Subject: Robot arm for unloading pallets

Hello,

We run grocery depots where people still lift cartons off pallets by hand. We want a palletizing robot arm, complete with its stand and vacuum gripper, for about 1,000 cells a year.

It must carry 50 kg, gripper included, and reach 2,061 mm from its turning axis to its wrist. Cartons measure 380 x 290 x 250 mm and weigh up to 25 kg. Their centres lie 1.0 to 1.7 m from that axis, and the layer tops 0.4 to 1.8 m above the floor. Stacks arrive leaning, so the gripper must tilt 20 degrees in any direction. We need six cartons a minute, each set down within 1 mm of its taught place.

Pallets may stand on any side, so there can be no dead sector. If the turning drive runs away, something solid must stop it. A power cut must drop neither arm nor carton.

The stand may take 1.1 x 1.2 m of floor, and everything together may weigh 1,100 kg. Depots run from 0 to 40 °C, with cardboard dust and leaking goods, so the wrist must be sealed to IP67. The drive cabinet comes separately and gets 200 V three-phase, 4 kVA. Air is at 6 bar. Our other grippers need a tool flange to ISO 9409-1-80-6-M8.

Our own fitters do the repairs. They should change any motor on site within two hours, without opening a gearbox. The arm must still know its position after a month switched off, and after its backup supply has been renewed.

We know you as machine builders with no machine for finishing gear teeth after hardening. Please plan around that.

Regards,
Depot engineering

# The design

**Reaching the whole stack**

The upper link is √(1,025² + 210²) = 1,046 mm from elbow to wrist. With an 870 mm lower arm and a shoulder 145 mm ahead of the turning axis, the reach is 2,061 mm.

The cups end 422 mm below the wrist when the hand hangs plumb. Lifting a carton 0.3 m off the top layer therefore puts the wrist at 2.52 m. Standing on the floor, the shoulder would be at 0.54 m, and 1.98 m of rise is more than the two links' 1.92 m. So the arm stands on a 1 m pedestal. From there it reaches 1.79 m out at the top and 1.92 m at the lowest layer.

A four-axis palletizer with parallel rods is simpler, but it keeps the hand plumb and cannot follow a leaning stack. Six axes can.

**Where the weight goes**

The wrist motors weigh 7.5 kg each. Three of them at the wrist would load the shoulder with 22.5 × 9.81 × 1.92 = 420 N m, against about 190 at the elbow. They sit above the elbow instead, and concentric shafts carry their torque forward.

The worst load has everything stretched level. With 17 kg of gripper and 33 kg of carton, the payload's centre is 0.465 m beyond the wrist. Link masses are estimates: lower arm 105 kg, elbow 80, forearm 25, wrist 12.

- Shoulder: (105 × 0.44 + 80 × 0.87 + 25 × 1.47 + 12 × 2.00 + 50 × 2.38) × 9.81 = 2,900 N m. The 23.5 N m motor gives 23.5 × 162 × 0.85 = 3,236.
- Elbow: (25 × 0.6 + 12 × 1.13 + 50 × 1.51) × 9.81 = 1,021 N m, plus the housing's own offset. The drive gives 11.5 × 121 × 0.85 = 1,180, so slack is small.
- Bend: (17 × 0.305 + 33 × 0.547) × 9.81 = 228 N m, plus about 10 for the hand itself, against 268. Roll sees much the same with the hand bent, against 320.
- Twist: a carton gripped 40 mm off centre asks 33 × 9.81 × 0.04 = 13 N m, against 153.
- Swivel: it carries no weight, only inertia. At full reach with the hand plumb, and at 180°/s, the arm holds about 2.3 kJ, which is 466 kg m². A peak of 4,600 N m brings it to speed in 0.32 s.

**Reducers that do not shake**

At 2,061 mm, 1 mm is 1.7 arc minutes. A planetary box with 3 arc minutes of play would move the wrist 1.8 mm. All six axes get cycloidal reducers, whose main bearings also carry the links.

The swivel's reducer is hollow, so the harness rises on the axis through a 62 mm tube instead of looping round the outside.

**Castings in iron below, aluminium above**

At 1,000 a year, hollow shapes with many seats suit sand casting and milling. They need draft, core openings, 3 mm of stock and seats that can be bored together. The base is grey iron. Turret and lower arm are ductile iron, because aluminium of the same outline would deflect about 2.4 times as much. Elbow housing, forearm and tilting housing are A356, since their weight loads the joints below.

The lower arm bows up to 300 mm out to the right. The elbow's gear case, which reaches 166 mm to that side, then swings past its inner face. Walls are 14 mm. The shoulder's 7,600 N m peak gives about 20 MPa in the arm, so stiffness sets the size.

The pedestal is welded from sawn 125 × 125 × 6 tube. The robot's seat is milled after welding, which removes the distortion.

**Slow shafts through a thin forearm**

Each wrist motor is geared down at once. The twist motor turns at 4,910 rpm and its shaft at 4,910 × 23/57 = 1,980 rpm. A bare 15 mm shaft over 887 mm whirls at about 2,300 rpm, too close. A small bearing halfway along, held by two spacer tubes, raises that about fourfold.

Gears are 16MnCr5, turned, hobbed or milled, and case-hardened. We cannot finish hard teeth, so an outside gear house hones the spur gears and laps the mitres in pairs.

The first stages run in oil at up to 11.8 m/s. Their case turns over, so it has no breather, and its lip seals are rated for 1 bar. The mitres run slower, in semi-fluid grease.

**A full circle with a hard stop**

A fixed stop would cost (44 + 35)/217 rad, a dead sector of 21°. Instead the turret's dog drags a slider 45 mm either way, so the arm stops 45 − 17.5 − 22 = 5.5 mm past the half turn, or 1.5°.

Behind each end a steel tube folds, at an estimated 90 kN over 30 mm: 2.7 kJ against the arm's 2.3. If the motor still pushes at its peak, it adds 4,600 × 0.03/0.217 = 0.64 kJ, and the tube is about 0.2 kJ short. Stretching the hand level adds another 0.5 × 50 × (2.53² − 2.06²) × π² = 0.53 kJ, so at 180°/s it is about 0.8 kJ short. Before release the tubes must fold further: (2.3 + 0.53)/(90 − 4.6/0.217) = 0.041 m at 180°/s, not 0.03. At the motor's 5,000 rpm, or 215°/s, it is already 0.041 × (215/180)² = 0.059 m without the rotor. The slider's foot leaves the lips that hold it down after 75 − 27.5 = 47.5 mm, so longer tubes alone are not enough. Tubes, lips and block have to be laid out anew together, with the rotor counted in, and crush-tested.

**Holding the carton**

Two extruded blocks carry 60 cups of 32 mm. A centred carton covers 48 of them, and restrictors limit the leak through the rest. At 0.6 bar each pulls 0.06 × 804 = 48 N, so 2.3 kN in all against 245 N of weight. Swinging at full speed and torque asks 25 × 2.06 × π² × √2/0.5 + 245 = 1,680 N, with friction taken as 0.5. The rest is for leaky card, and the vacuum with 12 cups open has to be tested. Each block has its own ejector and vacuum switch.

The valve feeds the ejectors at rest and is powered only to let go, so a power cut keeps the grip. If the air fails, non-return valves hold the vacuum only briefly, as the uncovered cups leak. So before release an air tank behind a check valve must be added to feed the ejectors, with a pressure switch that makes the arm set its carton down. In a power cut the drives are dead, so the cabinet must also get a 24 V battery that frees one brake at a time, in short bursts while its button is held, to let the carton down from outside the fence; the tank's volume has to be worked out to last until then. A brake draws 1 A at most, so a battery of 1 Ah frees them for an hour in all.

**Cables and hoses**

The harness starts at the base's connector plate, lies in a loop on an acetal floor that takes up the swivel's turns, rises through the tube, then climbs the outside of the lower arm to the elbow and wrist motors. There it can be replaced without opening a gear room. The tool hose runs on along the forearm and hangs in a 1,400 mm loop past the wrist.

**Building and repairing it**

Forearm and hand are built on the bench, then joined to the elbow housing. Its gears, motor plate and wrist motors follow from behind. Turret and swivel reducer go on the base, followed by shoulder reducer, lower arm and upper arm. Cables, grease and oil follow. Then the robot goes on its pedestal, and the gripper comes last.

Every motor comes off outward with its pinion, since each pinion is smaller than the opening it passes. The bend motor's pinion must also slide through the twist wheel's teeth, so the twist axis is first jogged until the two wheels line up. The brakes are in the motors, so an axis must be relieved of its load before its motor is removed. If the motor is dead, the cabinet's brake buttons let the axis down. For an elbow or wrist motor, the forearm or hand hangs at rest, tied to the pedestal with a strap against swinging. For the shoulder motor, a screw prop stands on the floor under the lug 0.69 m along the level lower arm. Without a carton it carries at most (105 × 0.44 + 80 × 0.87 + 25 × 1.47 + 12 × 2.00 + 17 × 2.22) × 9.81/0.69 = 3,050 N, and it is bought for 10 kN, with a rimmed head that cannot slip off the lug. Prop and strap come with each robot. With the forearm pointing down, the wrist motors stand above the oil.

A board with two battery sockets lets a fresh pack go on before the old one comes off. Six encoders draw 6 × 0.036 mA, or about 155 mAh a month.

**Check against the brief**

The model does not yet have the changes called for here: it still has the short crush tubes, their block and the tool hose's tight loop, and it lacks the air tank with its check valve and pressure switch, the cabinet's brake battery and buttons, the prop and strap, and any cover or separate pinion bearings for the motor holes.

- 50 kg: not shown yet. The elbow has 1,180 − 1,021 = 159 N m left for its 80 kg housing, whose centre may thus lie at most 0.20 m ahead of the axis. That offset and the masses have to be worked out from the model; if they come out too high, the elbow needs a stronger motor. 2,061 mm reach: met.
- Carton positions: met with the hand plumb, 1.79 m at the worst height against 1.7.
- 20° tilt: met for picking; bend turns ±125° and roll ±360°. At 1.7 m on the top layer, with the cups tilted back toward the robot, the carton rises only about 0.14 m before the hand must straighten.
- Six a minute: to be tested. Two half-turn swings take 2 × 1.32 s of each 10 s.
- 1 mm placing: to be tested.
- No dead sector: met.
- Runaway stop: missed on paper. The drive is live in a runaway, so the tube can fold up before the arm stands still, and the rest is a hard blow. The block is renewed after a crash.
- Power cut: missed for the carton, which the valve's rest position holds only while there is air. Six spring-set brakes hold the arm; their holding torque is to be tested.
- Floor: met, 900 × 1,000 mm. Mass: open. Estimates without the air tank give 550 + 420 + 17 = 987 kg; the pedestal as drawn is nearer 440, which leaves 1,100 − 1,007 = 93 kg for the tank and any error in the robot's 550. Its castings' volumes must settle that before release.
- IP67 and 0 to 40 °C: to be tested. Warm oil may reach an estimated 0.6 bar.
- 200 V: met, the motors' rated voltage. 4 kVA: to be tested over a cycle. 6 bar air: met, the usual pressure for such valves and ejectors.
- Tool flange: met, six M8 on an 80 mm circle, with a 50 mm centring bore and an 8 mm dowel hole.
- Motor change without opening a gearbox: missed. No gears come apart, but the pinion leaves with its motor, so the hole opens the gear room and must be kept clean. Question to the depots, to be answered before release: is a cover over the hole enough? If not, each pinion needs its own bearings and seal and a coupling to the motor, which lengthens the drives. Two hours: to be tested.
- Position memory: battery change met; a month off to be tested with the chosen pack.
- 1,000 a year: the processes suit it, but hard gear finishing depends on the outside house, which must first confirm capacity for 12,000 spur gears and 3,000 mitre pairs.

Known trade-off: the concentric shafts couple the wrist axes, which the controller must cancel.

Still to be solved: the tool hose bends too tightly with a full twist and the bend axis at its end. Its loop and clamps must be laid out anew; until then the controller must bar that corner. The wrist's three reducers are built to order, so depots should stock spares.

design.py (build123d, millimetres) builds the pieces and their assembly, and ends with product, the parts list, where each made piece names the folder of its shop programs. Its other words: bodies: what moves as one, the first standing still; joins: how the copies of a body hold; joints: a tree, each at 0 in the pose drawn; stops: copies that meet at the end of a range; couples: gears, screws, belts and cables; followers: pushed along until they touch; order: each copy with the way it comes from, and how far; show: about six seconds of the product at work; stands: false if it is held, hung or bolted down; mounted: what a wall, door or bench holds; yearly: how many are made in a year; spec: the ratings, loads, sizes and flows of such a product; drives: what moves each axis; tools: tool points with their payload; harnesses: wires and cables with their ends, holds and runs, cut to length; tolerances: datums, sizes and fits that matter, by piece. Part 1 of 5:

FILE: design.py
"""Six-axis depalletizing robot, 50 kg payload, 2061 mm reach, with pedestal and vacuum gripper."""
import math
from bisect import bisect
from dataclasses import dataclass, replace
from functools import cache
from itertools import accumulate

from build123d import *


# ---------------------------------------------------------------- kinds of feature
WAYS = {"+X": (1, 0, 0), "-X": (-1, 0, 0), "+Y": (0, 1, 0), "-Y": (0, -1, 0), "+Z": (0, 0, 1), "-Z": (0, 0, -1)}
PITCH = {3: 0.5, 4: 0.7, 5: 0.8, 6: 1, 8: 1.25, 10: 1.5, 12: 1.75, 16: 2, 20: 2.5}
CLEARANCE = {3: 3.4, 4: 4.5, 5: 5.5, 6: 6.6, 8: 9, 10: 11, 12: 13.5, 16: 17.5, 20: 22}
COUNTERBORE = {4: 8, 5: 10, 6: 11, 8: 14, 10: 18, 12: 20, 16: 26, 20: 40}
POINT = math.tan(math.radians(20)) / 2  # length of a 140 degree drill point, in diameters
STOCK = 3  # machining stock on castings
LEAD_IN = 0.6  # chamfer at the mouth of every seat
EDGE = 0.4  # chamfer on turned and cut edges
BEVEL = STOCK + 1  # cast on the rim of a pad, so that facing leaves its edge broken
SLIP = 0.04  # a spigot or shaft is so much under its bore
PRESS = 0.03  # interference of a pressed pin
DIAMOND = ((0.4, 0), (0, 0.65), (-0.4, 0), (0, -0.65))  # the flanks of a diamond pin, in diameters
BEARING_FIT = 0.01  # interference of a pressed bearing ring, and play of one that slides; no bearing has both rings pressed


def facing(way, x=0, y=0, z=0):
    return Plane((x, y, z), x_dir=(0, 1, 0) if "X" in way else (1, 0, 0), z_dir=WAYS[way])


def polar(radius, angle):
    return radius * math.cos(math.radians(angle)), radius * math.sin(math.radians(angle))


def ring(circle, count, start=0):
    return tuple(polar(circle / 2, start + k * 360 / count) for k in range(count))


def corners(x, y):
    return (x, y), (-x, y), (-x, -y), (x, -y)


@dataclass
class Feature:
    plane: Plane  # the face that it starts from; its z points out of the metal

    def at(self, place):
        return replace(self, plane=Plane(place * self.plane.location))


@dataclass
class Holes(Feature):
    spots: tuple
    d: float
    depth: float
    kind: str = "drill"  # or "tap", "ream"
    through: bool = True
    sink: tuple = ()  # counterbore above the plane: diameter, height
    run_out: float = 2.5  # a blind thread is drilled so many pitches deeper

    @property
    def drilled(self):
        return self.depth + (0 if self.through else self.run_out * PITCH[self.d] if self.kind == "tap" else 0.5 if self.kind == "ream" else 0)

    @property
    def core(self):
        return round(self.d - {"tap": PITCH.get(self.d), "ream": 0.2, "drill": 0}[self.kind], 2)

    @property
    def places(self):
        return [self.plane.location * Pos(*spot) for spot in self.spots]


@dataclass
class Slots(Feature):
    """Slots for dowels of diameter d. Each points at the bore or dowel that centres the piece, and holds its own dowel only across that line."""
    spots: tuple
    d: float
    depth: int
    centre: tuple = (0, 0)
    travel: float = 1

    @property
    def places(self):
        return [self.plane.location * Pos(x, y) * Rot(0, 0, math.degrees(math.atan2(y - self.centre[1], x - self.centre[0]))) for x, y in self.spots]


@dataclass
class Bolting(Feature):
    """A screwed joint: the plane is the joint face, and the heads stand a grip above it."""
    spots: tuple
    size: int
    length: float
    grip: float
    sink: float = 0
    wall: float = 0  # tapped right through a wall so thick
    standard: str = "ISO4762"

    @property
    def clear(self):
        return Holes(self.plane.offset(self.grip), self.spots, CLEARANCE[self.size], self.grip, sink=(COUNTERBORE[self.size], self.sink) if self.sink else ())

    @property
    def tapped(self):
        return Holes(self.plane, self.spots, self.size, self.wall or math.ceil(self.length - self.grip + 2 * PITCH[self.size]), "tap", bool(self.wall))

    @property
    def places(self):
        return self.clear.places


@dataclass
class Seat(Feature):
    """A stepped bore: (diameter, depth) from the mouth inward, a faced ring round it, and the cored hole that goes on below."""
    steps: tuple
    faced: float = 0
    below: float = 0

    def floor(self, step=0):
        return self.plane.offset(-self.steps[step][1])


@dataclass
class Teeth:
    module: float
    count: int
    start: float
    end: float

    @property
    def radius(self):
        return self.module * self.count / 2

    @property
    def tip(self):
        return self.module * (self.count + 2)

    @property
    def core(self):
        return self.module * (self.count - 3.5)


@dataclass
class Turned:
    """A round piece along z from start: (diameter, z where it ends) outside and inside."""
    outside: tuple
    inside: tuple = ()
    start: float = 0

    @property
    def end(self):
        return self.outside[-1][1]


@dataclass
class Motor:
    square: float
    body: float
    length: float
    spigot: float
    circle: float
    screw: int
    shaft: float
    reach: float
    shoulder: float
    end_screw: int
    screw_l: int

    @property
    def bolts(self):
        return Bolting(facing("-Z"), ring(self.circle, 4, 45), self.screw, self.screw_l, {12: 18, 8: 12}[self.screw])

    @property
    def power(self):
        return self.square / 2 + 20, 0, 28 - self.body

    @property
    def signal(self):
        return ENCODER_D / 2 + 16, 0, 17 - self.length

    @property
    def plug(self):
        return 40 if self.square > 130 else 23


@dataclass
class Cycloidal:
    """A two-stage cycloidal reducer along z, from the mounting face of its case toward the output."""
    flange: float
    spigot: float
    output: float
    back: float
    thick: float
    face: float
    hole: float
    pins: int
    pinion: Teeth
    planet: Teeth
    case_bolts: Bolting
    output_bolts: Bolting
    seal: float  # the O-ring in the output face, outside the screws and the planets' pockets


# ---------------------------------------------------------------- axes, and the pose
PEDESTAL_H, SHOULDER_X, SHOULDER_Z, ARM_L, ELBOW_RISE, FOREARM_L, HAND_L = 1000, 145, 540, 870, 210, 1025, 175
SWIVEL, SHOULDER, ELBOW = -88, 41, 28  # shoulder and elbow count forward and down
BEND = 90 - SHOULDER - ELBOW  # the tool hangs plumb
ON_BASE = Pos(0, 0, PEDESTAL_H) * Rot(0, 0, -90)  # in each link's frame x is forward and y is the robot's left
ON_TURRET = ON_BASE * Rot(0, 0, SWIVEL)
ON_ARM = ON_TURRET * Pos(SHOULDER_X, 0, SHOULDER_Z) * Rot(0, SHOULDER - 90, 0)
ON_ELBOW = ON_ARM * Pos(ARM_L, 0, 0) * Rot(0, 90 + ELBOW, 0)
ON_FOREARM = ON_ELBOW * Pos(0, 0, ELBOW_RISE)
ON_WRIST = ON_FOREARM * Pos(FOREARM_L, 0, 0) * Rot(0, BEND, 0)
ON_TOOL = ON_WRIST * Pos(HAND_L, 0, 0) * Rot(0, -90, 0) * Rot(0, 0, 90 - SWIVEL)  # z up, square to the pedestal

# ---------------------------------------------------------------- pedestal
TUBE, TUBE_WALL, TUBE_R = 125, 6, 9
PEDESTAL_W, PEDESTAL_D, PEDESTAL_Y, TOP_T, MID_RAIL_TOP = 700, 800, 130, 30, 500
SEAT_W, SEAT_ISLAND, SEAT_R, SEAT_DEPTH = 462, 220, 12, 2  # a frame under the robot's foot, milled flat after welding
SEAT_DRAINS = Holes(facing("+Z", 0, -PEDESTAL_Y, TOP_T), corners(80, 80), 8, TOP_T)  # they also fix the plate for machining
PEDESTAL_TOP = PEDESTAL_H + SEAT_DEPTH
FLOOR_W, FLOOR_D, FLOOR_T = 900, 1000, 20
POST_L = PEDESTAL_TOP - TOP_T - FLOOR_T
POST_X, POST_Y = (PEDESTAL_W - TUBE) / 2, (PEDESTAL_D - TUBE) / 2
RAIL_LEVELS = (MID_RAIL_TOP - TUBE / 2, PEDESTAL_TOP - TOP_T - TUBE / 2)
ON_FLOOR = Pos(0, PEDESTAL_Y, 0)
ANCHOR_HOLES = Holes(facing("+Z", z=FLOOR_T), (*corners(400, 450), *corners(400, 150)), 24, FLOOR_T)
POST_DRAINS = Holes(ANCHOR_HOLES.plane, corners(POST_X, POST_Y), 8, FLOOR_T)  # inside the posts; they also fix the plate for machining
TUBE_VENT = Holes(facing("-Y", y=-TUBE / 2), ((0, 0),), 6, TUBE_WALL)

# ---------------------------------------------------------------- motors: flange, body, length, spigot, bolt circle, shaft
ENCODER_D = 84
SWIVEL_MOTOR = Motor(180, 152, 205, 114.3, 200, 12, 35, 60, 6, 8, 35)
SHOULDER_MOTOR = Motor(180, 177, 230, 114.3, 200, 12, 35, 60, 6, 8, 35)
ELBOW_MOTOR = Motor(130, 165, 215, 110, 145, 8, 22, 58, 11, 5, 30)
WRIST_MOTOR = Motor(130, 140, 190, 110, 145, 8, 19, 58, 23, 5, 25)
KEYWAY = {15: (5, 2.3), 19: (6, 2.8), 22: (6, 2.8), 30: (5, 2.3), 35: (10, 3.3), 50: (5, 2.3)}  # bore: width, depth in the hub
MOTOR_KEY = {19: 14, 22: 16, 35: 28}  # shaft: length of its key
KEY_W, KEY_L, KEY_SEAT, KEY_R = 5, 10, 3, 1.5  # DIN 6885 B 5 x 5 x 10, square-ended, so that its whole length bears
BACKLASH = 0.05  # off each finished tooth, so 0.1 in a mesh
MOTOR_SEAL = (25, 40, 7)  # the wrist motors open into a gear room, so they come with a shaft seal

# ---------------------------------------------------------------- base and swivel axis
FOOT, FOOT_T, FOOT_R, DRUM_D, DRUM_TOP, DRUM_WALL = 455, 30, 55, 372, 204, 13
DECK_UNDER, DECK_TOP = 150, 175
BOX_BACK, BOX_W, BOX_TOP, BOX_MID = -380, 230, 244, 137
FOOT_BOLTS = Bolting(Plane.XY, (*corners(195, 140), *corners(140, 195)), 20, 55, 31, wall=TOP_T - SEAT_DEPTH, standard="ISO4017")
FOOT_HOLES = replace(FOOT_BOLTS, grip=28, sink=6).clear
FOOT_DOWELS = Holes(facing("-Z"), ((95, 195), (95, -195)), 12, FOOT_T, "ream")
DECK_DRAINS = Holes(facing("+Z", z=DECK_TOP + 3), ring(294, 6, 30), 8, 32)  # they also fix the base for machining
GLIDE_D, GLIDE_T = 372, 5  # a smooth floor in the base, on which the harness loop slides
GLIDE_SEAT = Seat(facing("-Z"), ((GLIDE_D + 3, 9),), below=DRUM_D - 2 * DRUM_WALL)
GLIDE_AT, GLIDE_BOLTS = GLIDE_SEAT.floor().location, Bolting(Plane.XY, ring(358, 6, 30), 5, 16, GLIDE_T, standard="ISO7380")
TURRET_UNDER, SWIVEL_CASE_D, SWIVEL_SPIGOT, CARRIER_D = 247, 344, 260, 230  # hollow cycloidal reducer, RV-200C size
CARRIER_SEAT = Seat(facing("+Z", z=DECK_TOP + 6), ((CARRIER_D, 6),), 252, 64)
TUBE_SEAT = Seat(facing("-Z", z=DECK_UNDER), ((70, 29),), 108, 64)
CARRIER_BOLTS = Bolting(facing("-Z", z=DECK_TOP), ring(180, 9), 16, 50, 25, sink=5)
CABLE_TUBE = Turned(((100, 0), (70 - SLIP, 180)), ((62, 180),), -6)
CABLE_TUBE_AT = Pos(0, 0, DECK_UNDER)
CABLE_TUBE_BOLTS = Bolting(facing("-Z"), ring(86, 4, 45), 6, 16, 6)
TUBE_BUSH_PLACES = [CABLE_TUBE_AT * facing(way, z=z).location for way, z in (("-Z", CABLE_TUBE.start), ("+Z", CABLE_TUBE.end))]
SWIVEL_BOLTS = Bolting(facing("-Z", z=TURRET_UNDER), ring(312, 16, 11.25), 12, 55, 39)
# The turret's dog drags a slider to either end of its block, so that the swivel stops just past 180 degrees each way
# A runaway at full speed and reach brings 2.3 kJ: the slider then folds up a steel tube, at about 90 kN over 30 mm, and the block is renewed
DOG_W, STOP_TRAVEL, STOP_AT = 44, 45, Pos(-217, 0, DECK_TOP + 6) * Rot(0, 0, 90)
STOP_L, STOP_W, STOP_H, STOP_R, STOP_PLAY, STOP_PAD_T = 250, 90, 30, 7, 0.5, 3
SLIDER_L, SLIDER_H, SLIDER_FOOT_W, SLIDER_FOOT_H, HORN_W = 35, 60, 40, 20, 28
CRUSH_D, CRUSH_WALL, CRUSH_L, CRUSH_Z = 28, 3, 45, 15.5
STOP_END = STOP_TRAVEL + SLIDER_L / 2 + STOP_PAD_T + CRUSH_L
CRUSH_PLACES = [facing(way, side * STOP_END, 0, CRUSH_Z).location for way, side in (("-X", 1), ("+X", -1))]
CHANNEL_W, SLOT_W, LIPS_L = SLIDER_FOOT_W + 2 * STOP_PLAY, HORN_W + 2 * STOP_PLAY, 150  # beyond the lips the tubes have room to fold
STOP_NOTCH = (74, 17)  # round the drum: half length, depth
STOP_SEAT_L = 210  # the base's pad under the block
STOP_BOLTS = Bolting(Plane.XY, corners(95, 33), 12, 35, 17, sink=STOP_H - 17)
STOP_DOWELS = Holes(Plane.XY.offset(STOP_H), ((-62, 33), (62, 33)), 16, STOP_H, "ream")
PAD_DOWELS = replace(STOP_DOWELS, plane=Plane(STOP_AT), depth=20, through=False)
PANEL_AT = facing("-X", BOX_BACK, 0, BOX_MID).location * Rot(0, 0, 180)  # connector plate, y up
PANEL_W, PANEL_H, PANEL_T, PANEL_R = 216, 206, 6, 10
PANEL_BOLTS = Bolting(Plane.XY, (*corners(100, 70), (0, 95), (0, -95)), 6, 16, PANEL_T)
SOCKET_SPOTS, SOCKET_CUT = ((-60, 22), (-8, 22)), (35, 86)  # panel cut-out of a size 16 B heavy-duty housing
SOCKET_BOLTS = Bolting(Plane.XY, corners(16, 51.5), 4, 10, 5, wall=PANEL_T)
SOCKET_PLACES = [Pos(*spot, PANEL_T) for spot in SOCKET_SPOTS]
USER_SPOT, AIR_SPOT, BUS_SPOT, PORT_HOLE, BUS_HOLE = (-62, -60), (-26, -60), (4, -60), 20.5, 12
EARTH_BAR, EARTH_BAR_AT, EARTH_WAYS, EARTH_PITCH = (78, 10, 12), facing("-Z", 46, -74).location, 8, 7.5
EARTH_BAR_BOLTS = Bolting(Plane.XY, ((-34.5, 0), (34.5, 0)), 4, 18, EARTH_BAR[2], wall=PANEL_T)
EARTH_TERMINALS = Holes(Plane.XY.offset(EARTH_BAR[2]), tuple((EARTH_PITCH * (k - (EARTH_WAYS - 1) / 2), 0) for k in range(EARTH_WAYS)), 5.5, EARTH_BAR[2])
BOARD_W, BOARD_H, BOARD_T, BOARD_HOLE, BOARD_SPOT, SPACER_L = 56, 70, 1.6, 3.2, (54, 42), 10
BOARD_AT = Pos(*BOARD_SPOT, -SPACER_L) * Rot(0, 180, 0)
BOARD_BOLTS = Bolting(Plane.XY, corners(23, 30), 3, 6, BOARD_T)
SPACER_HOLES = Holes(facing("-Z", *BOARD_SPOT), BOARD_BOLTS.spots, 3, PANEL_T, "tap")
BATTERY_AT, BATTERY, CLIP_T = facing("-Z", 54, -28).location, (38, 52, 17), 0.6
BATTERY_BOLTS = Bolting(Plane.XY, ((-25, 0), (25, 0)), 3, 6, CLIP_T, wall=PANEL_T)

# ---------------------------------------------------------------- turret and shoulder axis
DISC_D, DISC_RIM, DISC_TOP, SHOULDER_D = 420, 278, 320, 324
SWIVEL_PINION_TEETH, CENTRE_TEETH = Teeth(2, 20, 154, 176), Teeth(2, 80, 281, 299)
SWIVEL_MOTOR_ANGLE, SWIVEL_MOTOR_Z, SWIVEL_UNIT_RATIO = 135, 455, 34.86
SWIVEL_MOTOR_XY = polar(SWIVEL_PINION_TEETH.radius + CENTRE_TEETH.radius, SWIVEL_MOTOR_ANGLE)
SWIVEL_MOTOR_AT = facing("-Z", *SWIVEL_MOTOR_XY, SWIVEL_MOTOR_Z).location * Rot(0, 0, 180)
NEEDLE_BEARING = (45, 55, 20)  # takes the pinion's tooth force, and runs on its hardened journal
SWIVEL_PINION = Turned(((52, 72), (30, 108), (NEEDLE_BEARING[0] - SLIP / 2, 132), (32, 154), (SWIVEL_PINION_TEETH.tip, 176)), ((35, 60), (9, 176)), 8)
SWIVEL_SEAT = Seat(facing("-Z", z=TURRET_UNDER), ((SWIVEL_SPIGOT, 26),), 350, SWIVEL_SPIGOT - 2 * STOCK)
CENTRE_ROOM_D, CENTRE_ROOM_TOP = 176, 303
CENTRE_SEAT = Seat(facing("-Z", z=CENTRE_ROOM_TOP), ((100 + BEARING_FIT, 11), (90, 23), (74, 30)), below=68)
# Each motor seat has a throat, fine-bored from the reducer's side, on which the seat is centred when the casting has been turned over
PINION_SEAT = Seat(facing("-Z", *SWIVEL_MOTOR_XY, CENTRE_ROOM_TOP), ((NEEDLE_BEARING[1] - PRESS, 42), (50, 54)), below=44)
MOTOR_STEPS = ((114.3, 8), (72, 18))  # spigot and lip seal
SWIVEL_MOTOR_SEAT = Seat(facing("+Z", *SWIVEL_MOTOR_XY, SWIVEL_MOTOR_Z), MOTOR_STEPS, below=60)
SHOULDER_MOTOR_Y, SHOULDER_FACE_Y = -25, -110
SHOULDER_MOTOR_AT = facing("-Y", SHOULDER_X, SHOULDER_MOTOR_Y, SHOULDER_Z).location * Rot(0, 0, -90)
SHOULDER_MOTOR_SEAT = Seat(facing("+Y", SHOULDER_X, SHOULDER_MOTOR_Y, SHOULDER_Z), MOTOR_STEPS, below=54)
SHOULDER_MOTOR_HOLES = replace(SHOULDER_MOTOR.bolts.at(SHOULDER_MOTOR_AT).tapped, depth=20, run_out=1.2)  # blind, to keep the grease in, and cut with a bottoming tap
SHOULDER_CASE_AT = facing("-Y", SHOULDER_X, SHOULDER_FACE_Y, SHOULDER_Z).location
SHOULDER_SEAT = Seat(Plane(SHOULDER_CASE_AT), ((253, 40),), 330, 258)
SHOULDER_THROAT = Seat(SHOULDER_SEAT.plane.offset(-57), ((60, 14),), below=SHOULDER_MOTOR_SEAT.below)
CRANK_ANGLES = (0, 120, 240)


def between_cranks(outer, inner):
    return tuple(polar(radius, crank + 60 + aside) for crank in CRANK_ANGLES for radius, aside in ((outer, -20), (outer, 0), (outer, 20), (inner, 0)))


SHOULDER_PINION_TEETH = Teeth(1.5, 16, 140, 156)
SHOULDER_UNIT = Cycloidal(295, 253, 222, 55, 35, 72, 56, 46, SHOULDER_PINION_TEETH, Teeth(1.5, 56, 58, 70),  # RV-380N size
                          Bolting(Plane.XY, ring(276, 24, 7.5), 12, 55, 35), Bolting(Plane.XY.offset(72), between_cranks(92, 60), 16, 45, 22, sink=30), 206)
SHOULDER_PINION = Turned(((52, 72), (20, 140), (SHOULDER_PINION_TEETH.tip, 156)), ((35, 60), (9, 156)), 8)
NECK_ROWS = ((272, -56, 166, -102, 66, 54), (339, -30, 218, -104, 32, 44), (406, -16, 266, -104, -12, 34), (473, -4, 288, -104, -42, 24), (540, 4, 290, -104, -56, 20))  # z, x0, x1, y0, y1, corner
FORK_PAD_X, FORK_PAD_Y, FORK_PAD_Z = 108, 215, 282  # pads for the shipping brackets
FORK_HOLES = [Holes(facing(way, 0, side * FORK_PAD_Y, FORK_PAD_Z), corners(FORK_PAD_X, 19), 12, 20, "tap", False) for way, side in (("+Y", 1), ("-Y", -1))]
SHOULDER_RANGE, OVERRUN = (-90, 135), 1.5
LUG_X, LUG_Y, LUG_Z, BUFFER_D, BUFFER_H = 215, -160, 130, 36, 15  # where the arm's stop lugs strike
BUFFER_PLACES = [Pos(SHOULDER_X, 0, SHOULDER_Z) * Rot(0, end - side * OVERRUN - 90, 0) * facing(way, LUG_X, LUG_Y, side * (LUG_Z + BUFFER_H)).location
                 for end, side, way in zip(SHOULDER_RANGE, (1, -1), ("-Z", "+Z"))]
BUFFER_HOLE = Holes(Plane.XY, ((0, 0),), 10, 18, "tap", False)
# Grease goes in above the swivel reducer, rises past the gears and through the needles, and comes out just under the pinion's seal
SWIVEL_GREASE = Holes(facing("+Z", z=DISC_TOP), (polar(108, 65), polar(108, 206)), 10, DISC_TOP - TURRET_UNDER - 26, "tap")
SWIVEL_OUTLET = Holes(facing("+Y", SWIVEL_MOTOR_XY[0] + 12, SWIVEL_MOTOR_XY[1] + 95, SWIVEL_MOTOR_Z - 23), ((0, 0),), 10, 12, "tap", False)
OUTLET_PASSAGE = Holes(SWIVEL_OUTLET.plane, SWIVEL_OUTLET.spots, SWIVEL_OUTLET.core, 74)
SHOULDER_GREASE = Holes(SHOULDER_MOTOR_SEAT.plane.offset(-5), ((0, -110), (110, 0)), 10, 27, "tap")
DRUM_HOLES = Holes(SHOULDER_GREASE.plane, SHOULDER_UNIT.case_bolts.spots[::2], 8, 52)  # every second thread for the reducer is open to the motor's side
MARK_BLOCK = (28, -100, -58, 198)  # zero-mark block on the drum: half width, from and to along y, height over the axis
TONGUE = ((-120, 70), (-256, 0), (-256, -105), (-205, -160), (-110, -150))  # carries the cable brackets
TONGUE_WAY = (Vector(TONGUE[0]) - Vector(TONGUE[1])).normalized()
TONGUE_EDGE = Plane((*TONGUE[1], TURRET_UNDER + 16), TONGUE_WAY, TONGUE_WAY.rotate(Axis.Z, 90)).offset(1)
TURRET_SPARES = [Bolting(facing("+Y", SHOULDER_X + 12, MARK_BLOCK[2], SHOULDER_Z + 182), ((0, -8), (0, 8)), 8, 10, 0, standard="ISO7380"),  # screws that keep spare threads clean
                 Bolting(TONGUE_EDGE, ((24, 0), (42, 0)), 8, 10, 0, standard="ISO7380")]

# ---------------------------------------------------------------- lower arm and elbow axis (the arm lies along x)
ARM_ROWS = ((10, -192, -122, 146, 5), (117, -226, -117, 128, 5), (224, -250, -123, 108, 5), (331, -266, -144, 101, 5), (438, -281, -167, 100, 5),
            (545, -294, -183, 100, 5), (652, -300, -190, 100, 5), (759, -279, -191, 100, 5), (866, -228, -192, 100, 5))  # x, y0, y1, half width, fullness
ARM_WALL, ARM_ROOM, CORE_HOLE_D, CORE_HOLES_X = 14, (172, 772), 75, (300, 572)
ARM_RIB = ((60, 90), (60, 146), (LUG_X - 10, LUG_Z - 8), (LUG_X - 10, 90))  # from each stop lug to the hub: x, z
HUB_Y, HUB_OUT, HEAD_D, HEAD_Y, HEAD_OUT = -113, -207, 224, -187, -236
ELBOW_MOTOR_Y, ELBOW_FACE_Y, ELBOW_RIM_Y = -85, -145, -183
ELBOW_PINION_TEETH = Teeth(1, 20, 104, 116)
ELBOW_UNIT = Cycloidal(221, 186, 159, 23, 25, 57, 39, 40, ELBOW_PINION_TEETH, Teeth(1, 60, 46, 55),  # RV-125N size
                       Bolting(Plane.XY, ring(204, 16, 11.25), 10, 55, 25), Bolting(Plane.XY.offset(57), between_cranks(66, 44), 10, 40, 23, sink=40), 147)
ELBOW_DOWEL_R, ELBOW_DOWEL_ANGLES = 102, (-22.5, 45)  # where web and gusset lead their load into the hub; diamond pins, relieved toward the spigot that centres the case
ELBOW_DOWELS = Holes(Plane.XY.offset(ELBOW_UNIT.thick), tuple(polar(ELBOW_DOWEL_R, angle) for angle in ELBOW_DOWEL_ANGLES), 10, ELBOW_UNIT.thick, "ream")
ELBOW_PINION = Turned(((35, 68), (16, 104), (ELBOW_PINION_TEETH.tip, 116)), ((22, 58), (5.5, 116)), 12)
SHOULDER_OUTPUT_AT, ELBOW_OUTPUT_AT = facing("-Y", y=SHOULDER_FACE_Y).location, facing("-Y", ARM_L, ELBOW_FACE_Y).location * Rot(0, 0, 180)
HUB_SEAT = Seat(facing("+Y", y=-177), ((222, 5), (44, 16)))
HEAD_SEAT = Seat(facing("+Y", ARM_L, HEAD_Y), ((ELBOW_UNIT.spigot + 6, 10), (ELBOW_UNIT.output, 15), (30, 23)))
ARM_GREASE = [Holes(facing("-Y", y=HUB_OUT), (polar(70, 120), polar(70, 240)), 10, 29, "tap"),
              Holes(facing("-Y", ARM_L, HEAD_OUT), (polar(48, 60), polar(48, -60)), 10, 38, "tap")]
ARM_DRAINS = [Holes(facing("-Y", y=HUB_OUT), (polar(128, 115), polar(128, 245)), 8, 32),  # they also fix the arm for machining
              *(Holes(facing("-Y", x + 26, y), ((0, 0),), 8, 24) for x, y in zip(CORE_HOLES_X, (-268, -301)))]
ARM_SPARES = Bolting(facing("+Y", 205, -114), ((0, -62), (0, 62)), 8, 10, 0, standard="ISO7380")  # on the zero-mark bosses
ELBOW_RANGE, ELBOW_STOP_R = (-206, 80), 146
STOP_PIN_D, STOP_PIN_IN, STOP_SLEEVE_D, STOP_SLEEVE_L = 30, 40, 54, 20
STOP_PIN = Turned(((STOP_PIN_D + PRESS, STOP_SLEEVE_L),), start=-STOP_PIN_IN)
STOP_PIN_SEAT = Seat(facing("+Y", ARM_L - ELBOW_STOP_R, -185), ((STOP_PIN_D, STOP_PIN_IN),))

# ---------------------------------------------------------------- elbow housing, wrist motors and roll axis
ELBOW_MOTOR_AT = facing("-Y", y=ELBOW_MOTOR_Y).location * Rot(0, 0, 180)
ELBOW_CASE_AT = facing("-Y", y=ELBOW_FACE_Y).location
ELBOW_MOTOR_SEAT = Seat(facing("+Y", y=ELBOW_MOTOR_Y), ((110, 8), (52, 22)), below=36)
ELBOW_SEAT = Seat(Plane(ELBOW_CASE_AT), ((ELBOW_UNIT.spigot, 24),), HEAD_D + 3, 170)
ELBOW_THROAT = Seat(ELBOW_SEAT.plane.offset(-25), ((42, 17),), below=ELBOW_MOTOR_SEAT.below)
ELBOW_DOWEL_HOLES = Holes(ELBOW_SEAT.plane, ELBOW_DOWELS.spots, ELBOW_DOWELS.d, 25, "ream", False)
ELBOW_GREASE = Holes(facing("+Y", y=ELBOW_MOTOR_Y - 8), ((-74, 0), (0, 74)), 10, 31, "tap")
PLATE_X, PLATE_T, NOSE_X, NOSE_D, BULKHEAD_T = 88, 20, 310, 164, 18
CASE_X, CASE_R = PLATE_X + PLATE_T, 20
CASE_OUTLINE = ((112, 137), (-28, 137), (-166, 70), (-166, -70), (-70, -80), (-28, -137), (112, -137))  # y, z about the forearm's axis
CASE_FRONT = ((58, 68), (-20, 76), (-74, 38), (-74, -34), (-48, -56), (-20, -76), (58, -62))
CASE_ROOM = ((92, 117), (-22, 117), (-146, 56), (-146, -52), (-56, -56), (-14, -117), (92, -117))
WEB_ROWS = ((-92, 0, 58, -160, -112, 14), (-26, 80, 152, -162, -68, 16), (40, 102, 184, -160, -12, 16), (106, 112, 212, -146, 50, 16), (172, 112, 222, -112, 56, 22))
WEB_WINDOW = ((140, 102, 10), (190, 98, 12), (116, -36, 8))
GUSSET, GUSSET_Y = ((-12, 60), (-12, 108), (135, 130), (135, 0), (60, 0)), (-142, -102)  # ties the top of the hub to the gear case, under the motor plate
GUSSET_HEAD = ((66, 112, 190, -154, -100, 8), (156, 110, 176, -161, -100, 8))  # it spreads over the gear case's floor: z, x0, x1, y0, y1, corner
RELIEF_R, RELIEF_Y = 121, GUSSET_Y[0] - 1  # a round-bottomed groove round the reducer's face, in which the cutter runs out
ROLL_PINION_TEETH, ROLL_TEETH = Teeth(2, 27, 72, 88), Teeth(2, 65, 0, 18)  # each wrist motor is geared down at once, so that the shafts and mitres run slowly
WRIST_PINION_TEETH, WRIST_TEETH = Teeth(2, 23, 0, 14), Teeth(2, 57, 0, 14)
WRIST_STAGES = {"roll": (ROLL_PINION_TEETH, ROLL_TEETH), "bend": (WRIST_PINION_TEETH, WRIST_TEETH), "twist": (WRIST_PINION_TEETH, WRIST_TEETH)}
WRIST_MOTOR_ANGLES = {"roll": 180, "bend": 58, "twist": -58}
WRIST_MOTOR_SPOTS = {axis: polar(pinion.radius + wheel.radius, WRIST_MOTOR_ANGLES[axis]) for axis, (pinion, wheel) in WRIST_STAGES.items()}
PLATE_AT = facing("+X", PLATE_X, 0, ELBOW_RISE).location
WRIST_MOTORS_AT = {axis: Pos(*spot) * Rot(0, 0, 90 if axis == "roll" else 0) for axis, spot in WRIST_MOTOR_SPOTS.items()}
PLATE_BOLTS = Bolting(facing("-Z", z=PLATE_T), ((102, 0), (102, 100), (102, -100), (10, 127), (10, -127), (-85, -98), (-68, 68), (-156, 30), (-156, -30)), 8, 25, 11, sink=9)
PLATE_DOWELS = Holes(Plane.XY.offset(PLATE_T), ((102, -24), (-112, 85)), 8, 13, "ream", False)  # the motor plate takes one in a hole, the other in a slot
PLATE_DOWEL_HOLE = replace(PLATE_DOWELS, spots=PLATE_DOWELS.spots[:1])
PLATE_SLOT = Slots(PLATE_DOWELS.plane, PLATE_DOWELS.spots[1:], PLATE_DOWELS.d, PLATE_DOWELS.depth, PLATE_DOWELS.spots[0])
CASE_DOWELS = Holes(facing("-Z", z=PLATE_T), tuple((x, -y) for x, y in PLATE_DOWELS.spots), PLATE_DOWELS.d, 12, "ream", False).at(PLATE_AT)
PLATE_OIL = Holes(facing("-Z"), ((-48, -84), (-34, 74)), 10, PLATE_T, "tap")  # level plug and drain: the case holds gear oil up to the level plug, and air above it
PLATE_BORES = [Seat(facing("+Z", *spot, PLATE_T), ((WRIST_MOTOR.spigot, PLATE_T + 0.5),), below=104) for spot in WRIST_MOTOR_SPOTS.values()]
PLATE_BEARING = Seat(facing("+Z", z=PLATE_T), ((24 + BEARING_FIT, 7), (21, 14)))  # the twist shaft's rear bearing floats here, 1 mm off the floor
WRIST_MOTOR_BOLTS = [WRIST_MOTOR.bolts.at(place) for place in WRIST_MOTORS_AT.values()]
WRIST_MOTOR_HOLES = [replace(bolts.tapped, depth=15, run_out=1.6) for bolts in WRIST_MOTOR_BOLTS]  # blind, to keep the oil in, and cut with a bottoming tap
NOSE_SEAT = Seat(facing("+X", NOSE_X, 0, ELBOW_RISE), ((116, 6), (108, BULKHEAD_T + 4)), NOSE_D + 6, 102)
ROLL_BOSS_X, ROLL_BOSS_D, ROLL_BOSS_L, SPOKE_W = 198, 92, 20, 12  # the roll wheel's bearing floats in a boss on four spokes, drafted both ways from their middle
ROLL_BOSS_AT = facing("+X", ROLL_BOSS_X, 0, ELBOW_RISE)
ROLL_SEAT = Seat(ROLL_BOSS_AT.offset(ROLL_BOSS_L / 2), ((72 + BEARING_FIT, ROLL_BOSS_L + 0.5),), below=66)
ROLL_SEAT_MOUTH = Seat(facing("-X", ROLL_BOSS_X - ROLL_BOSS_L / 2, 0, ELBOW_RISE), ((ROLL_SEAT.steps[0][0], 5),))
EYE_HOLE, EYE_BOSS_D = Holes(facing("+Z", 270, 0, ELBOW_RISE + 108), ((0, 0),), 12, 24, "tap", False), 36  # a faced seat for a DIN 580 M12 eye bolt: collar 30, shank 20.5
OIL_FILLER = Holes(facing("+Z", 156, -72, ELBOW_RISE + 124), ((0, 0),), 10, 38, "tap")
HUB_SPARE = Bolting(facing("+Y", 10, -118, -120), ((0, 0),), 8, 10, 0, standard="ISO7380")  # on the hub's zero-mark lug
ROLL_UNIT_AT, FOREARM_X, WRIST_UNIT_RATIO = facing("+X", NOSE_X).location, 385, 33
ROLL_CASE_BOLTS = Bolting(facing("-Z"), ring(130, 12, 15), 8, 35, BULKHEAD_T, sink=4)
ROLL_OUTPUT_BOLTS = Bolting(facing("-Z", z=FOREARM_X - NOSE_X), ring(92, 12), 8, 90, 66, sink=6)
ROLL_PINION = Turned(((34, 72), (ROLL_PINION_TEETH.tip, 88)), ((19, 58), (5.5, 88)), 24)
WRIST_PINION = Turned(((WRIST_PINION_TEETH.tip, 14), (32, 36)), ((19, 36),))
WAVE_SPRING, SPRING_ROOM = (36, 41.6, 0.45), 2  # behind its floating bearing, it keeps the roll wheel home in the reducer
CIRCLIP = (52, 62, 2)  # DIN 471 55 x 2: it holds the bearing's pressed inner ring against the roll wheel's shoulder
ROLL_WHEEL = Turned(((ROLL_TEETH.tip, 18), (59, 36), (55 + BEARING_FIT, 45), (CIRCLIP[0], 47.15), (54.8, 142), (50 - SLIP, 164)), ((42 + BEARING_FIT, 7 + SPRING_ROOM), (38, 164)))
ROLL_WHEEL_X, ROLL_KEY = 158, 153
BEND_WHEEL, BEND_WHEEL_X = Turned(((WRIST_TEETH.tip, 14), (44, 23)), ((30, 23),)), 134
TWIST_WHEEL, TWIST_WHEEL_X = Turned(((WRIST_TEETH.tip, 14), (28, 16)), ((15, 16),)), 111

# ---------------------------------------------------------------- forearm, its two shafts and the bend axis
FOREARM_COLLAR_R, FOREARM_SKIN = 79, ((75, 402), (66, 462), (57, 545), (54, 620), (54, 860), (51, 905), (44, 955), (42, 1000))  # radius, x
FOREARM_FLAT, FOREARM_WALL = ((480, 70), (570, 50, 200), (930, 50)), 9  # a flat along each side: x, y
COLLAR_FLATS = [facing(way, FOREARM_X + 7, side * 74) for way, side in (("+Y", 1), ("-Y", -1))]  # milled with the bend axis's faces, they square the last set-up
FOREARM_ROOM = ((28, 378), (28, 422), (61, 422, 5), (47, 545, 200), (45, 620, 200), (45, 860, 60), (36, 932, 8), (19, 943), (19, 1000))
FOREARM_PADS_X, FOREARM_PAD_Z = (612, 810), 62
BARREL_R, BARREL_LEFT, BARREL_RIGHT, BEND_FLANGE_D, BEND_FLANGE_T = 58, 50, -52, 160, 20
# Both long shafts are located at the wrist and float at the elbow. Their gears and inner rings slide on, and a nut or screw at each end clamps them
NUT_THREAD, NUT_PITCH, NUT_T = 30, 1, 5
RING_NUT = Turned(((40, NUT_T),), ((NUT_THREAD, NUT_T),))
NUT_HOLES = Holes(Plane.XY.offset(NUT_T), ring(35, 4), 2.5, NUT_T)  # for a pin socket
BEND_SHAFT_X, BEND_SHAFT_D, BEND_SHAFT_BORE = 129, 33.9, 21 + BEARING_FIT
OIL_SEAL = (17, 24, 5)  # between the two shafts, it keeps the gear case's oil from the wrist
BEND_SHAFT = Turned(((NUT_THREAD - SLIP, NUT_T), (28.6, 7), (30 - BEARING_FIT, 36), (BEND_SHAFT_D, 828), (30 - BEARING_FIT, 858), (28.6, 860), (NUT_THREAD - SLIP, 865)),
                    (OIL_SEAL[1:], (BEND_SHAFT_BORE, 860), (24 - BEARING_FIT, 865)))
BEND_SHAFT_KEYS = (17, 852.5)
TWIST_BEARING_X, TWIST_SHAFT_X = 102, 102.5  # the shaft ends short of its stack
TWIST_SHAFT = Turned(((15 - BEARING_FIT, 904.5),))
TWIST_SHAFT_KEYS = (16.5, 898.5)
SPACER_TUBE = (15.2, OIL_SEAL[0], 429)  # ground, for the oil seal's lip; two hold a sealed bearing halfway along: the twist shaft, which runs to 1980 rpm, would whirl at 9400
MITRE_MODULE = 2.5  # straight mitre gears, measured from the cone's apex
BEND_MITRE, TWIST_MITRE = (26, 30, 36, 49, 40), (18, 15, 18, 30, 28)  # teeth, bore, front, back, hub
BEND_DISH = (42, 27.5, 43)  # room for the twist mitre and the nut: diameter, toe, back of the web
SEAT_SHIM, NIP = (37, 46.9, 0.5), 0.05  # DIN 988 37 x 47 under the bend shaft's bearings, picked so that their outer rings stand so much proud of the seat
FRONT_SEAT = Seat(facing("+X", FOREARM_L + 81), ((77, 36), (75, 43), (72, 131 + NIP)))  # the way in, the cap, and the bored room round the bend mitre
SHAFT_SEAT = Seat(FRONT_SEAT.floor(2), ((47 + BEARING_FIT, 18 + SEAT_SHIM[2] - NIP), (44, 26)), below=38)  # a preloaded back-to-back pair, and a lip seal behind it
RETAINER = (42.5, 66, 3)  # clamps the pair's outer rings
RETAINER_BOLTS = Bolting(Plane.XY, ring(57, 4, 45), 4, 12, RETAINER[2], standard="ISO7380")
BEND_SEAT = Seat(facing("-Y", FOREARM_L, BARREL_RIGHT), ((124, 8), (76, 30)), BEND_FLANGE_D + 4, 62)
CHEEK_SEAL = (50, 62, 5)
CHEEK_SEAT = Seat(BEND_SEAT.floor(1), ((68, 59), (65 - BEARING_FIT, 67), (CHEEK_SEAL[1], 72.5)), below=56)  # bearing and seal, bored in line from the reducer's side
CHEEK_FACE = Seat(facing("+Y", FOREARM_L, BARREL_LEFT), (CHEEK_SEAL[1:],), 2 * BARREL_R + 4, CHEEK_SEAT.below)
BEND_UNIT_AT = BEND_SEAT.plane.location
BEND_CASE_BOLTS = Bolting(Plane.XY, ring(144, 12, 15), 8, 35, 16)
BEND_CASE_HOLES = replace(BEND_CASE_BOLTS.at(BEND_UNIT_AT).tapped, depth=BEND_FLANGE_T + 3)
BEND_BACK, BEND_FACE, BEND_OUTPUT_D = 7, 49, 108  # the bend reducer's ends, from its mounting face
FOREARM_GREASE = [Holes(facing(way, FOREARM_L - 5, 12).offset(BARREL_R - 2), ((0, 0),), 10, 25, "tap", sink=(25, 6))
                  for way in ("+Z", "-Z")]  # inlet and outlet, spot-faced below the barrel so that the tilting housing swings clear of the plugs

# ---------------------------------------------------------------- tilting housing and twist axis
WRIST_DRUM_D, WRIST_DRUM_IN, WRIST_DRUM_OUT, WRIST_DRUM_BORE = 188, -54, BARREL_RIGHT - BEND_FACE - 3, 165
CHEEK_IN, CHEEK_FLOOR, CHEEK_OUT, CHEEK_W, CHEEK_L, CHEEK_R = 52, 63, 86, 100, 178, 14
CROSS_TEETH = Teeth(1.5, 31, 0, 12)
IDLER_X, CROSS_X, CROSS_GEAR_Y = 2 * CROSS_TEETH.radius, 4 * CROSS_TEETH.radius, 65
CHEEK_X, TWIST_FACE_X, TWIST_HOUSING_D = IDLER_X, 137, 140
SHELF_ROWS = ((63, -72, 70, -13, 13, 10), (82, -78, 72, -36, 36, 24), (101, -80, 72, -54, 54, 42), (120, -67, 67, -66, 66, 60))  # x, y0, y1, z0, z1, corner
DRUM_SEAT = Seat(facing("-Y", y=WRIST_DRUM_OUT), ((WRIST_DRUM_BORE, WRIST_DRUM_IN - WRIST_DRUM_OUT + 1),), WRIST_DRUM_D + 6, WRIST_DRUM_BORE - 6)
ROUND_COVER_AT, COVER_RIM_T, RIM_CIRCLE = DRUM_SEAT.plane.location, 8, 176
PILOT_PLAY = 0.2  # the cover's pilot only leads it onto its dowels, which centre it
ROUND_COVER = Turned(((40 - SLIP, -3), (WRIST_DRUM_BORE - PILOT_PLAY, 0), (WRIST_DRUM_D, 14)), start=-6)
ROUND_COVER_BOLTS = Bolting(Plane.XY, ring(RIM_CIRCLE, 12, 15), 5, 16, 4, sink=6)
HUB_WASHER = (8.4, 16, 1.6)
COVER_HUB_HOLES = Holes(Plane.XY.offset(5), ring(88, 12, 15), CLEARANCE[8], 8, sink=(18, 9))
BEND_OUTPUT_BOLTS = Bolting(Plane.XY.offset(-3), COVER_HUB_HOLES.spots, 8, 25, COVER_HUB_HOLES.depth + HUB_WASHER[2])
# Both of the round cover's joints are dry, and each has two dowels that back up its screws' grip. The spigot centres the hub, so its dowels stand in radial slots
HUB_DOWELS = Holes(Plane.XY.offset(BEND_FACE), ring(60, 2), 10, 14, "ream", False)
HUB_SLOTS = Slots(facing("-Z", z=BEND_OUTPUT_BOLTS.plane.origin.Z), HUB_DOWELS.spots, HUB_DOWELS.d, 11)
RIM_DOWELS = Holes(Plane.XY.offset(COVER_RIM_T), ring(RIM_CIRCLE, 2, 90), 6, COVER_RIM_T, "ream")  # the cover takes one in a hole, the other in a slot
RIM_DOWEL_HOLE = replace(RIM_DOWELS, spots=RIM_DOWELS.spots[:1])
RIM_SLOT = Slots(facing("-Z"), tuple((x, -y) for x, y in RIM_DOWELS.spots[1:]), RIM_DOWELS.d, COVER_RIM_T + 1)
DRUM_DOWELS = replace(RIM_DOWELS, plane=DRUM_SEAT.plane, depth=WRIST_DRUM_IN - WRIST_DRUM_OUT)  # open behind, so that they also fix the housing for machining
GEAR_COVER_AT, GEAR_COVER_T = facing("+Y", CHEEK_X, CHEEK_OUT).location, 6
GEAR_COVER_BOLTS = Bolting(Plane.XY, (*corners(70, 40), *corners(24, 42.5)), 4, 12, GEAR_COVER_T, standard="ISO7380")
CROSS_AT = [facing("+Y", x).location for x in (0, CROSS_X)]
CARTRIDGE = Turned(((50 - BEARING_FIT, 59), (67, 64)), ((32 + BEARING_FIT, 40), (28, 55), (32 + BEARING_FIT, 64)), 31)
BEARING_SPACER = Turned(((20, CARTRIDGE.inside[1][1]),), ((15.1, CARTRIDGE.inside[1][1]),), CARTRIDGE.inside[0][1])  # carries the end screws' force past the balls
CARTRIDGE_SEATS = [Seat(facing("+Y", x, CHEEK_FLOOR), ((68, 4), (50, depth)), below=44) for x, depth in ((0, 12), (CROSS_X, 49))]  # the lower one goes on round its mitre
CARTRIDGE_BOLTS = Bolting(Plane.XY.offset(59), ring(59.5, 4, 45), 4, 12, 5, wall=7)
CROSS_SHAFT, CROSS_KEYS = Turned(((15 + BEARING_FIT, 76.8),), start=18.2), (24.5, 70.5)
CROSS_GEAR = Turned(((CROSS_TEETH.tip, 12),), ((15, 12),))
IDLER_GEAR = Turned(((CROSS_TEETH.tip, 12),), ((32 - BEARING_FIT, 9), (28, 12)))
IDLER_AT = facing("+Y", IDLER_X).location
IDLER_PIN = Turned(((16 + PRESS, 62), (19, 65), (15 - BEARING_FIT, 73.8)), start=53)
IDLER_HOLE = Holes(facing("+Y", IDLER_X, 62), ((0, 0),), 16, 10, "ream", sink=(20, 2))
END_BOLT = Bolting(Plane.XY, ((0, 0),), 5, 10, 2)  # clamps a gear on its shaft's end
TWIST_BACK, TWIST_FACE, TWIST_OUTPUT_D = 17, 28, 88  # the twist reducer's ends, from its mounting face
TWIST_SEAT = Seat(facing("+X", TWIST_FACE_X), ((110, TWIST_BACK + 0.3),), TWIST_HOUSING_D + 6, 56)
TWIST_UNIT_AT = TWIST_SEAT.plane.location
TWIST_CASE_BOLTS = Bolting(Plane.XY, tuple(polar(62.5, a) for a in range(45, 316, 30)), 6, 25, 12)
WRIST_GREASE = Holes(Plane.XY.offset(GEAR_COVER_T), ((-22, 0), (74, 0)), 6, GEAR_COVER_T, "tap")  # inlet and outlet
MITRE_GREASE = [Holes(facing(way, CROSS_X + 9).offset(50), ((0, 0),), 6, 24, "tap", sink=(13, 12))
                for way in ("+Z", "-Z")]  # the same for the last mitres and the twist reducer, counterbored so that the plugs clear the forearm
FLANGE_T = HAND_L - TWIST_FACE_X - TWIST_FACE
TOOL_FLANGE = Turned(((100, FLANGE_T), (40 - SLIP, FLANGE_T + 3)), ((50, 6), (0, FLANGE_T + 3)))  # ISO 9409-1-80-6-M8
FLANGE_BOLTS = Bolting(facing("-Z", z=FLANGE_T), ring(64, 12, 15), 6, 12, FLANGE_T - 6.2, sink=6.2)
ADAPTER_L, COUPLING_T = 50, 12
TOOL_BOLTS = Bolting(facing("-Z"), ring(80, 6, 30), 8, 70, ADAPTER_L + COUPLING_T, wall=FLANGE_T)
TOOL_DOWEL = Holes(facing("-Z"), ((40, 0),), 8, FLANGE_T, "ream")

# ---------------------------------------------------------------- gripper (z up from the tool flange)
GRIP_W, GRIP_D, GRIP_T, GRIP_BAR_W, GRIP_BAR_D = 260, 210, 20, 380, 40
ADAPTER = Turned(((100, 0), (50 - SLIP, 5)), ((36, 5),), -ADAPTER_L)
GRIP_AT = Pos(0, 0, -ADAPTER_L - COUPLING_T - GRIP_T)
COUPLING_W, COUPLING_D, COUPLING_R, COUPLING_AT = 176, 100, 12, Pos(0, 0, -ADAPTER_L - COUPLING_T)  # the whole gripper comes off it by four screws from above
GRIP_BOLTS = Bolting(Plane.XY, corners(77, 25), 8, 30, COUPLING_T, wall=GRIP_T)
GRIP_DOWELS = Holes(facing("-Z", z=-ADAPTER_L), ring(62, 2), 8, 15, "ream", False)
DOWEL_PASSAGE = 8.2  # the dowels only pass the coupling plate; a hole and a slot locate the gripper plate on them
RISER_L, RISER_D, RISER_H, RISER_WALL, BLOCK_X = 115, 200, 100, 10, 70
RISER_PLACES = [Pos(side * BLOCK_X, 0, -RISER_H) for side in (-1, 1)]
RISER_BOLTS = Bolting(Plane.XY.offset(RISER_H), corners(30, 75), 6, 30, GRIP_T, wall=RISER_WALL)
BLOCK_W, BLOCK_H, BLOCK_L, CAP_T, CAP_R, BLOCK_BEVEL = 130, 50, 422, 10, 3, 7
CHAMBER_W, BLOCK_ROOF, BLOCK_FLOOR = 100, 8, 4
BAY_W, BAY_H = 120, 14  # the side walls are thinned between the ribs that take the caps' screws
BLOCK_BOLTS = Bolting(Plane.XY, corners(22, 60), 6, 18, RISER_WALL, wall=BLOCK_ROOF)
DRIVER_HOLES = Holes(Plane.XY.offset(RISER_H), BLOCK_BOLTS.spots, 12, RISER_WALL)

RISER_HOLES = Holes(facing("-Y", y=-RISER_D / 2), ((0, 25), (0, 50)), 5, RISER_WALL, "tap")  # for a carton sensor
CAP_PLACES = [facing(way, 0, side * BLOCK_L / 2, -BLOCK_H / 2).location for way, side in (("-Y", -1), ("+Y", 1))]
CAP_BOLTS = Bolting(Plane.XY, corners(57, 13), 4, 20, CAP_T, standard="ISO7380")
CAP_PORT = Holes(Plane.XY.offset(CAP_T), ((0, 0),), 6, CAP_T, "tap")  # plugged; for a gauge
CUP_H = 15
CUP_HOLES = Holes(facing("-Z", z=-BLOCK_H), tuple((40 * i, 42 * (j - 4.5)) for i in (-1, 0, 1) for j in range(10)), 8, BLOCK_FLOOR)
EJECTOR_AT = Pos(0, 165, 0)
EJECTOR_FEED, EJECTOR_BLOW_OFF = (0, 14, 42), (0, -14, 42)  # push-in fittings; the second opens into the block past the non-return valve, to let the carton go
EJECTOR_BOLTS = Bolting(Plane.XY, ((-30, -30), (30, 30)), 5, 40, 32, wall=BLOCK_ROOF)
VACUUM_PORT = Holes(Plane(EJECTOR_AT), ((0, 0),), 20, BLOCK_ROOF)
VALVE_AT, SWITCH_PLACES = Pos(0, -76, GRIP_T), [Rot(0, 0, angle) * Pos(-105, 0, GRIP_T) for angle in (0, 180)]  # a switch for each block
VALVE_BOLTS = Bolting(Plane.XY, ((-22, 0), (22, 0)), 4, 40, 32)
SWITCH_BOLTS = Bolting(Plane.XY, ((0, -22), (0, 22)), 4, 12, 3)
HOOD_AT = facing("-Y", 0, -GRIP_D / 2, 1).location * Rot(0, 0, 90)
HOOD = (((0, 0), (66, 0), (86, -20), (86, -50)), 136, 2.5)  # sheet: line of its underside, width, thickness
HOOD_BOLTS = Bolting(Plane.XY, ((9, -48), (9, 48)), 5, 10, HOOD[2], standard="ISO7380")
EDGE_BOLTS = replace(HOOD_BOLTS, spots=((9, -90), (9, 90)), grip=0)  # in spare threads beside the hood
EDGE_SPARES = replace(EDGE_BOLTS, spots=((9, -130), (9, 130)))  # left open
CARTON, CARTON_OFFSET = (290, 380, 250), (35, -20)

# ---------------------------------------------------------------- what holds the harness
CLAMP_BORE = {"Trunk clamp": 31, "Arm clamp": 24, "Lead clamp": 17, "Hose clamp": 13}  # each a little under its bundle
CLAMP_H = {"Trunk clamp": 39, "Arm clamp": 34, "Lead clamp": 28, "Hose clamp": 24}
CLAMP_PITCH = {"Trunk clamp": 44, "Arm clamp": 37, "Lead clamp": 28, "Hose clamp": 26}
CLAMP_L = 20


def clamp_bolts(name, cover=0, wall=0):
    """The two screws through a cable clamp, whose bore lies along x."""
    half, grip = CLAMP_PITCH[name] / 2, CLAMP_H[name] + cover
    return Bolting(Plane.XY, ((0, -half), (0, half)), 5, 5 * math.ceil(grip / 5 + 1), grip, wall=wall)


BASE_CLAMP_AT = facing("-Z", -150, 0, 84).location
EARTH_WASHER_T, EARTH_RING_T, EARTH_BOSS_D = 1, 1, 24
EARTH_BOLT = Bolting(Plane(BASE_CLAMP_AT), ((22, -42),), 6, 12, EARTH_WASHER_T + EARTH_RING_T)  # the base's earth point, on bare iron
TONGUE_TOP, BRACKET_T, ELBOW_BRACKET_T = 284, 6, 8
BRACKET_BOLTS = Bolting(Plane.XY, ((12, -16), (12, 16)), 6, 16, BRACKET_T)
RISER_BRACKET, RISER_BRACKET_AT = (((0, 0), (42, 0), (42, 90), (112, 90)), 60, BRACKET_T), Pos(-246, -55, TONGUE_TOP)
RISER_CLAMP_AT = Pos(98, 0, 90 + BRACKET_T)
OUTRIGGER, OUTRIGGER_AT = (((0, 0), (50, 0), (90, 38), (200, 38)), 60, BRACKET_T), Pos(-205, -112, TONGUE_TOP) * Rot(0, 0, -70)
OUTRIGGER_CLAMP_AT = Pos(165, 0, 38 + BRACKET_T) * Rot(0, 0, 60)
LEAD_CLAMP_AT = facing("+Y", SWIVEL_MOTOR_XY[0] - 15, SWIVEL_MOTOR_XY[1] + 90, 352).location
ARM_CLAMPS_AT = [facing("-Y", x, y).location for x, y in ((250, -262), (560, -302))]
GUARD = (((0, 0), (30, 0), (30, -58), (0, -58)), 130, 2)
GUARD_AT = Pos(0, 29, CLAMP_H["Arm clamp"] - 30) * Plane((0, 0, 0), (0, 0, 1), (0, 1, 0)).location
ELBOW_BRACKET = (((0, 0), (195, 0), (245, -38), (320, -38)), 54, ELBOW_BRACKET_T)
ELBOW_BRACKET_BOLTS = replace(BRACKET_BOLTS, length=20, grip=ELBOW_BRACKET_T)
ELBOW_BRACKET_AT = facing("+X", 250, -55, 112).location * Rot(0, 0, 180)
ELBOW_CLAMP_AT = Pos(288, 0, -38 + ELBOW_BRACKET_T) * Rot(0, 0, 90)
TOP_PAD_Z = ELBOW_RISE + 142
TOP_CLAMP_AT = Pos(150, -6, TOP_PAD_Z)
USER_BRACKET, USER_BRACKET_AT = (((0, 0), (190, 0), (190, 58)), 66, BRACKET_T), Pos(315, 62, TOP_PAD_Z) * Rot(0, 0, 180)
USER_BOLTS, USER_CLAMP_AT = BRACKET_BOLTS.at(Pos(140, 0, 0)), Pos(14, 0, BRACKET_T)
USER_PORTS = Holes(facing("-X", 190 - BRACKET_T, 0, 38), ((-16, 0), (16, 0)), PORT_HOLE, BRACKET_T)
FOREARM_CLAMPS_AT = [Pos(x, 0, FOREARM_PAD_Z) for x in FOREARM_PADS_X]
TOOL_CLAMP_AT = Rot(0, 0, 130) * Pos(110, 0, GRIP_T)  # it points straight away from the twist axis, so that the hose can wind either way
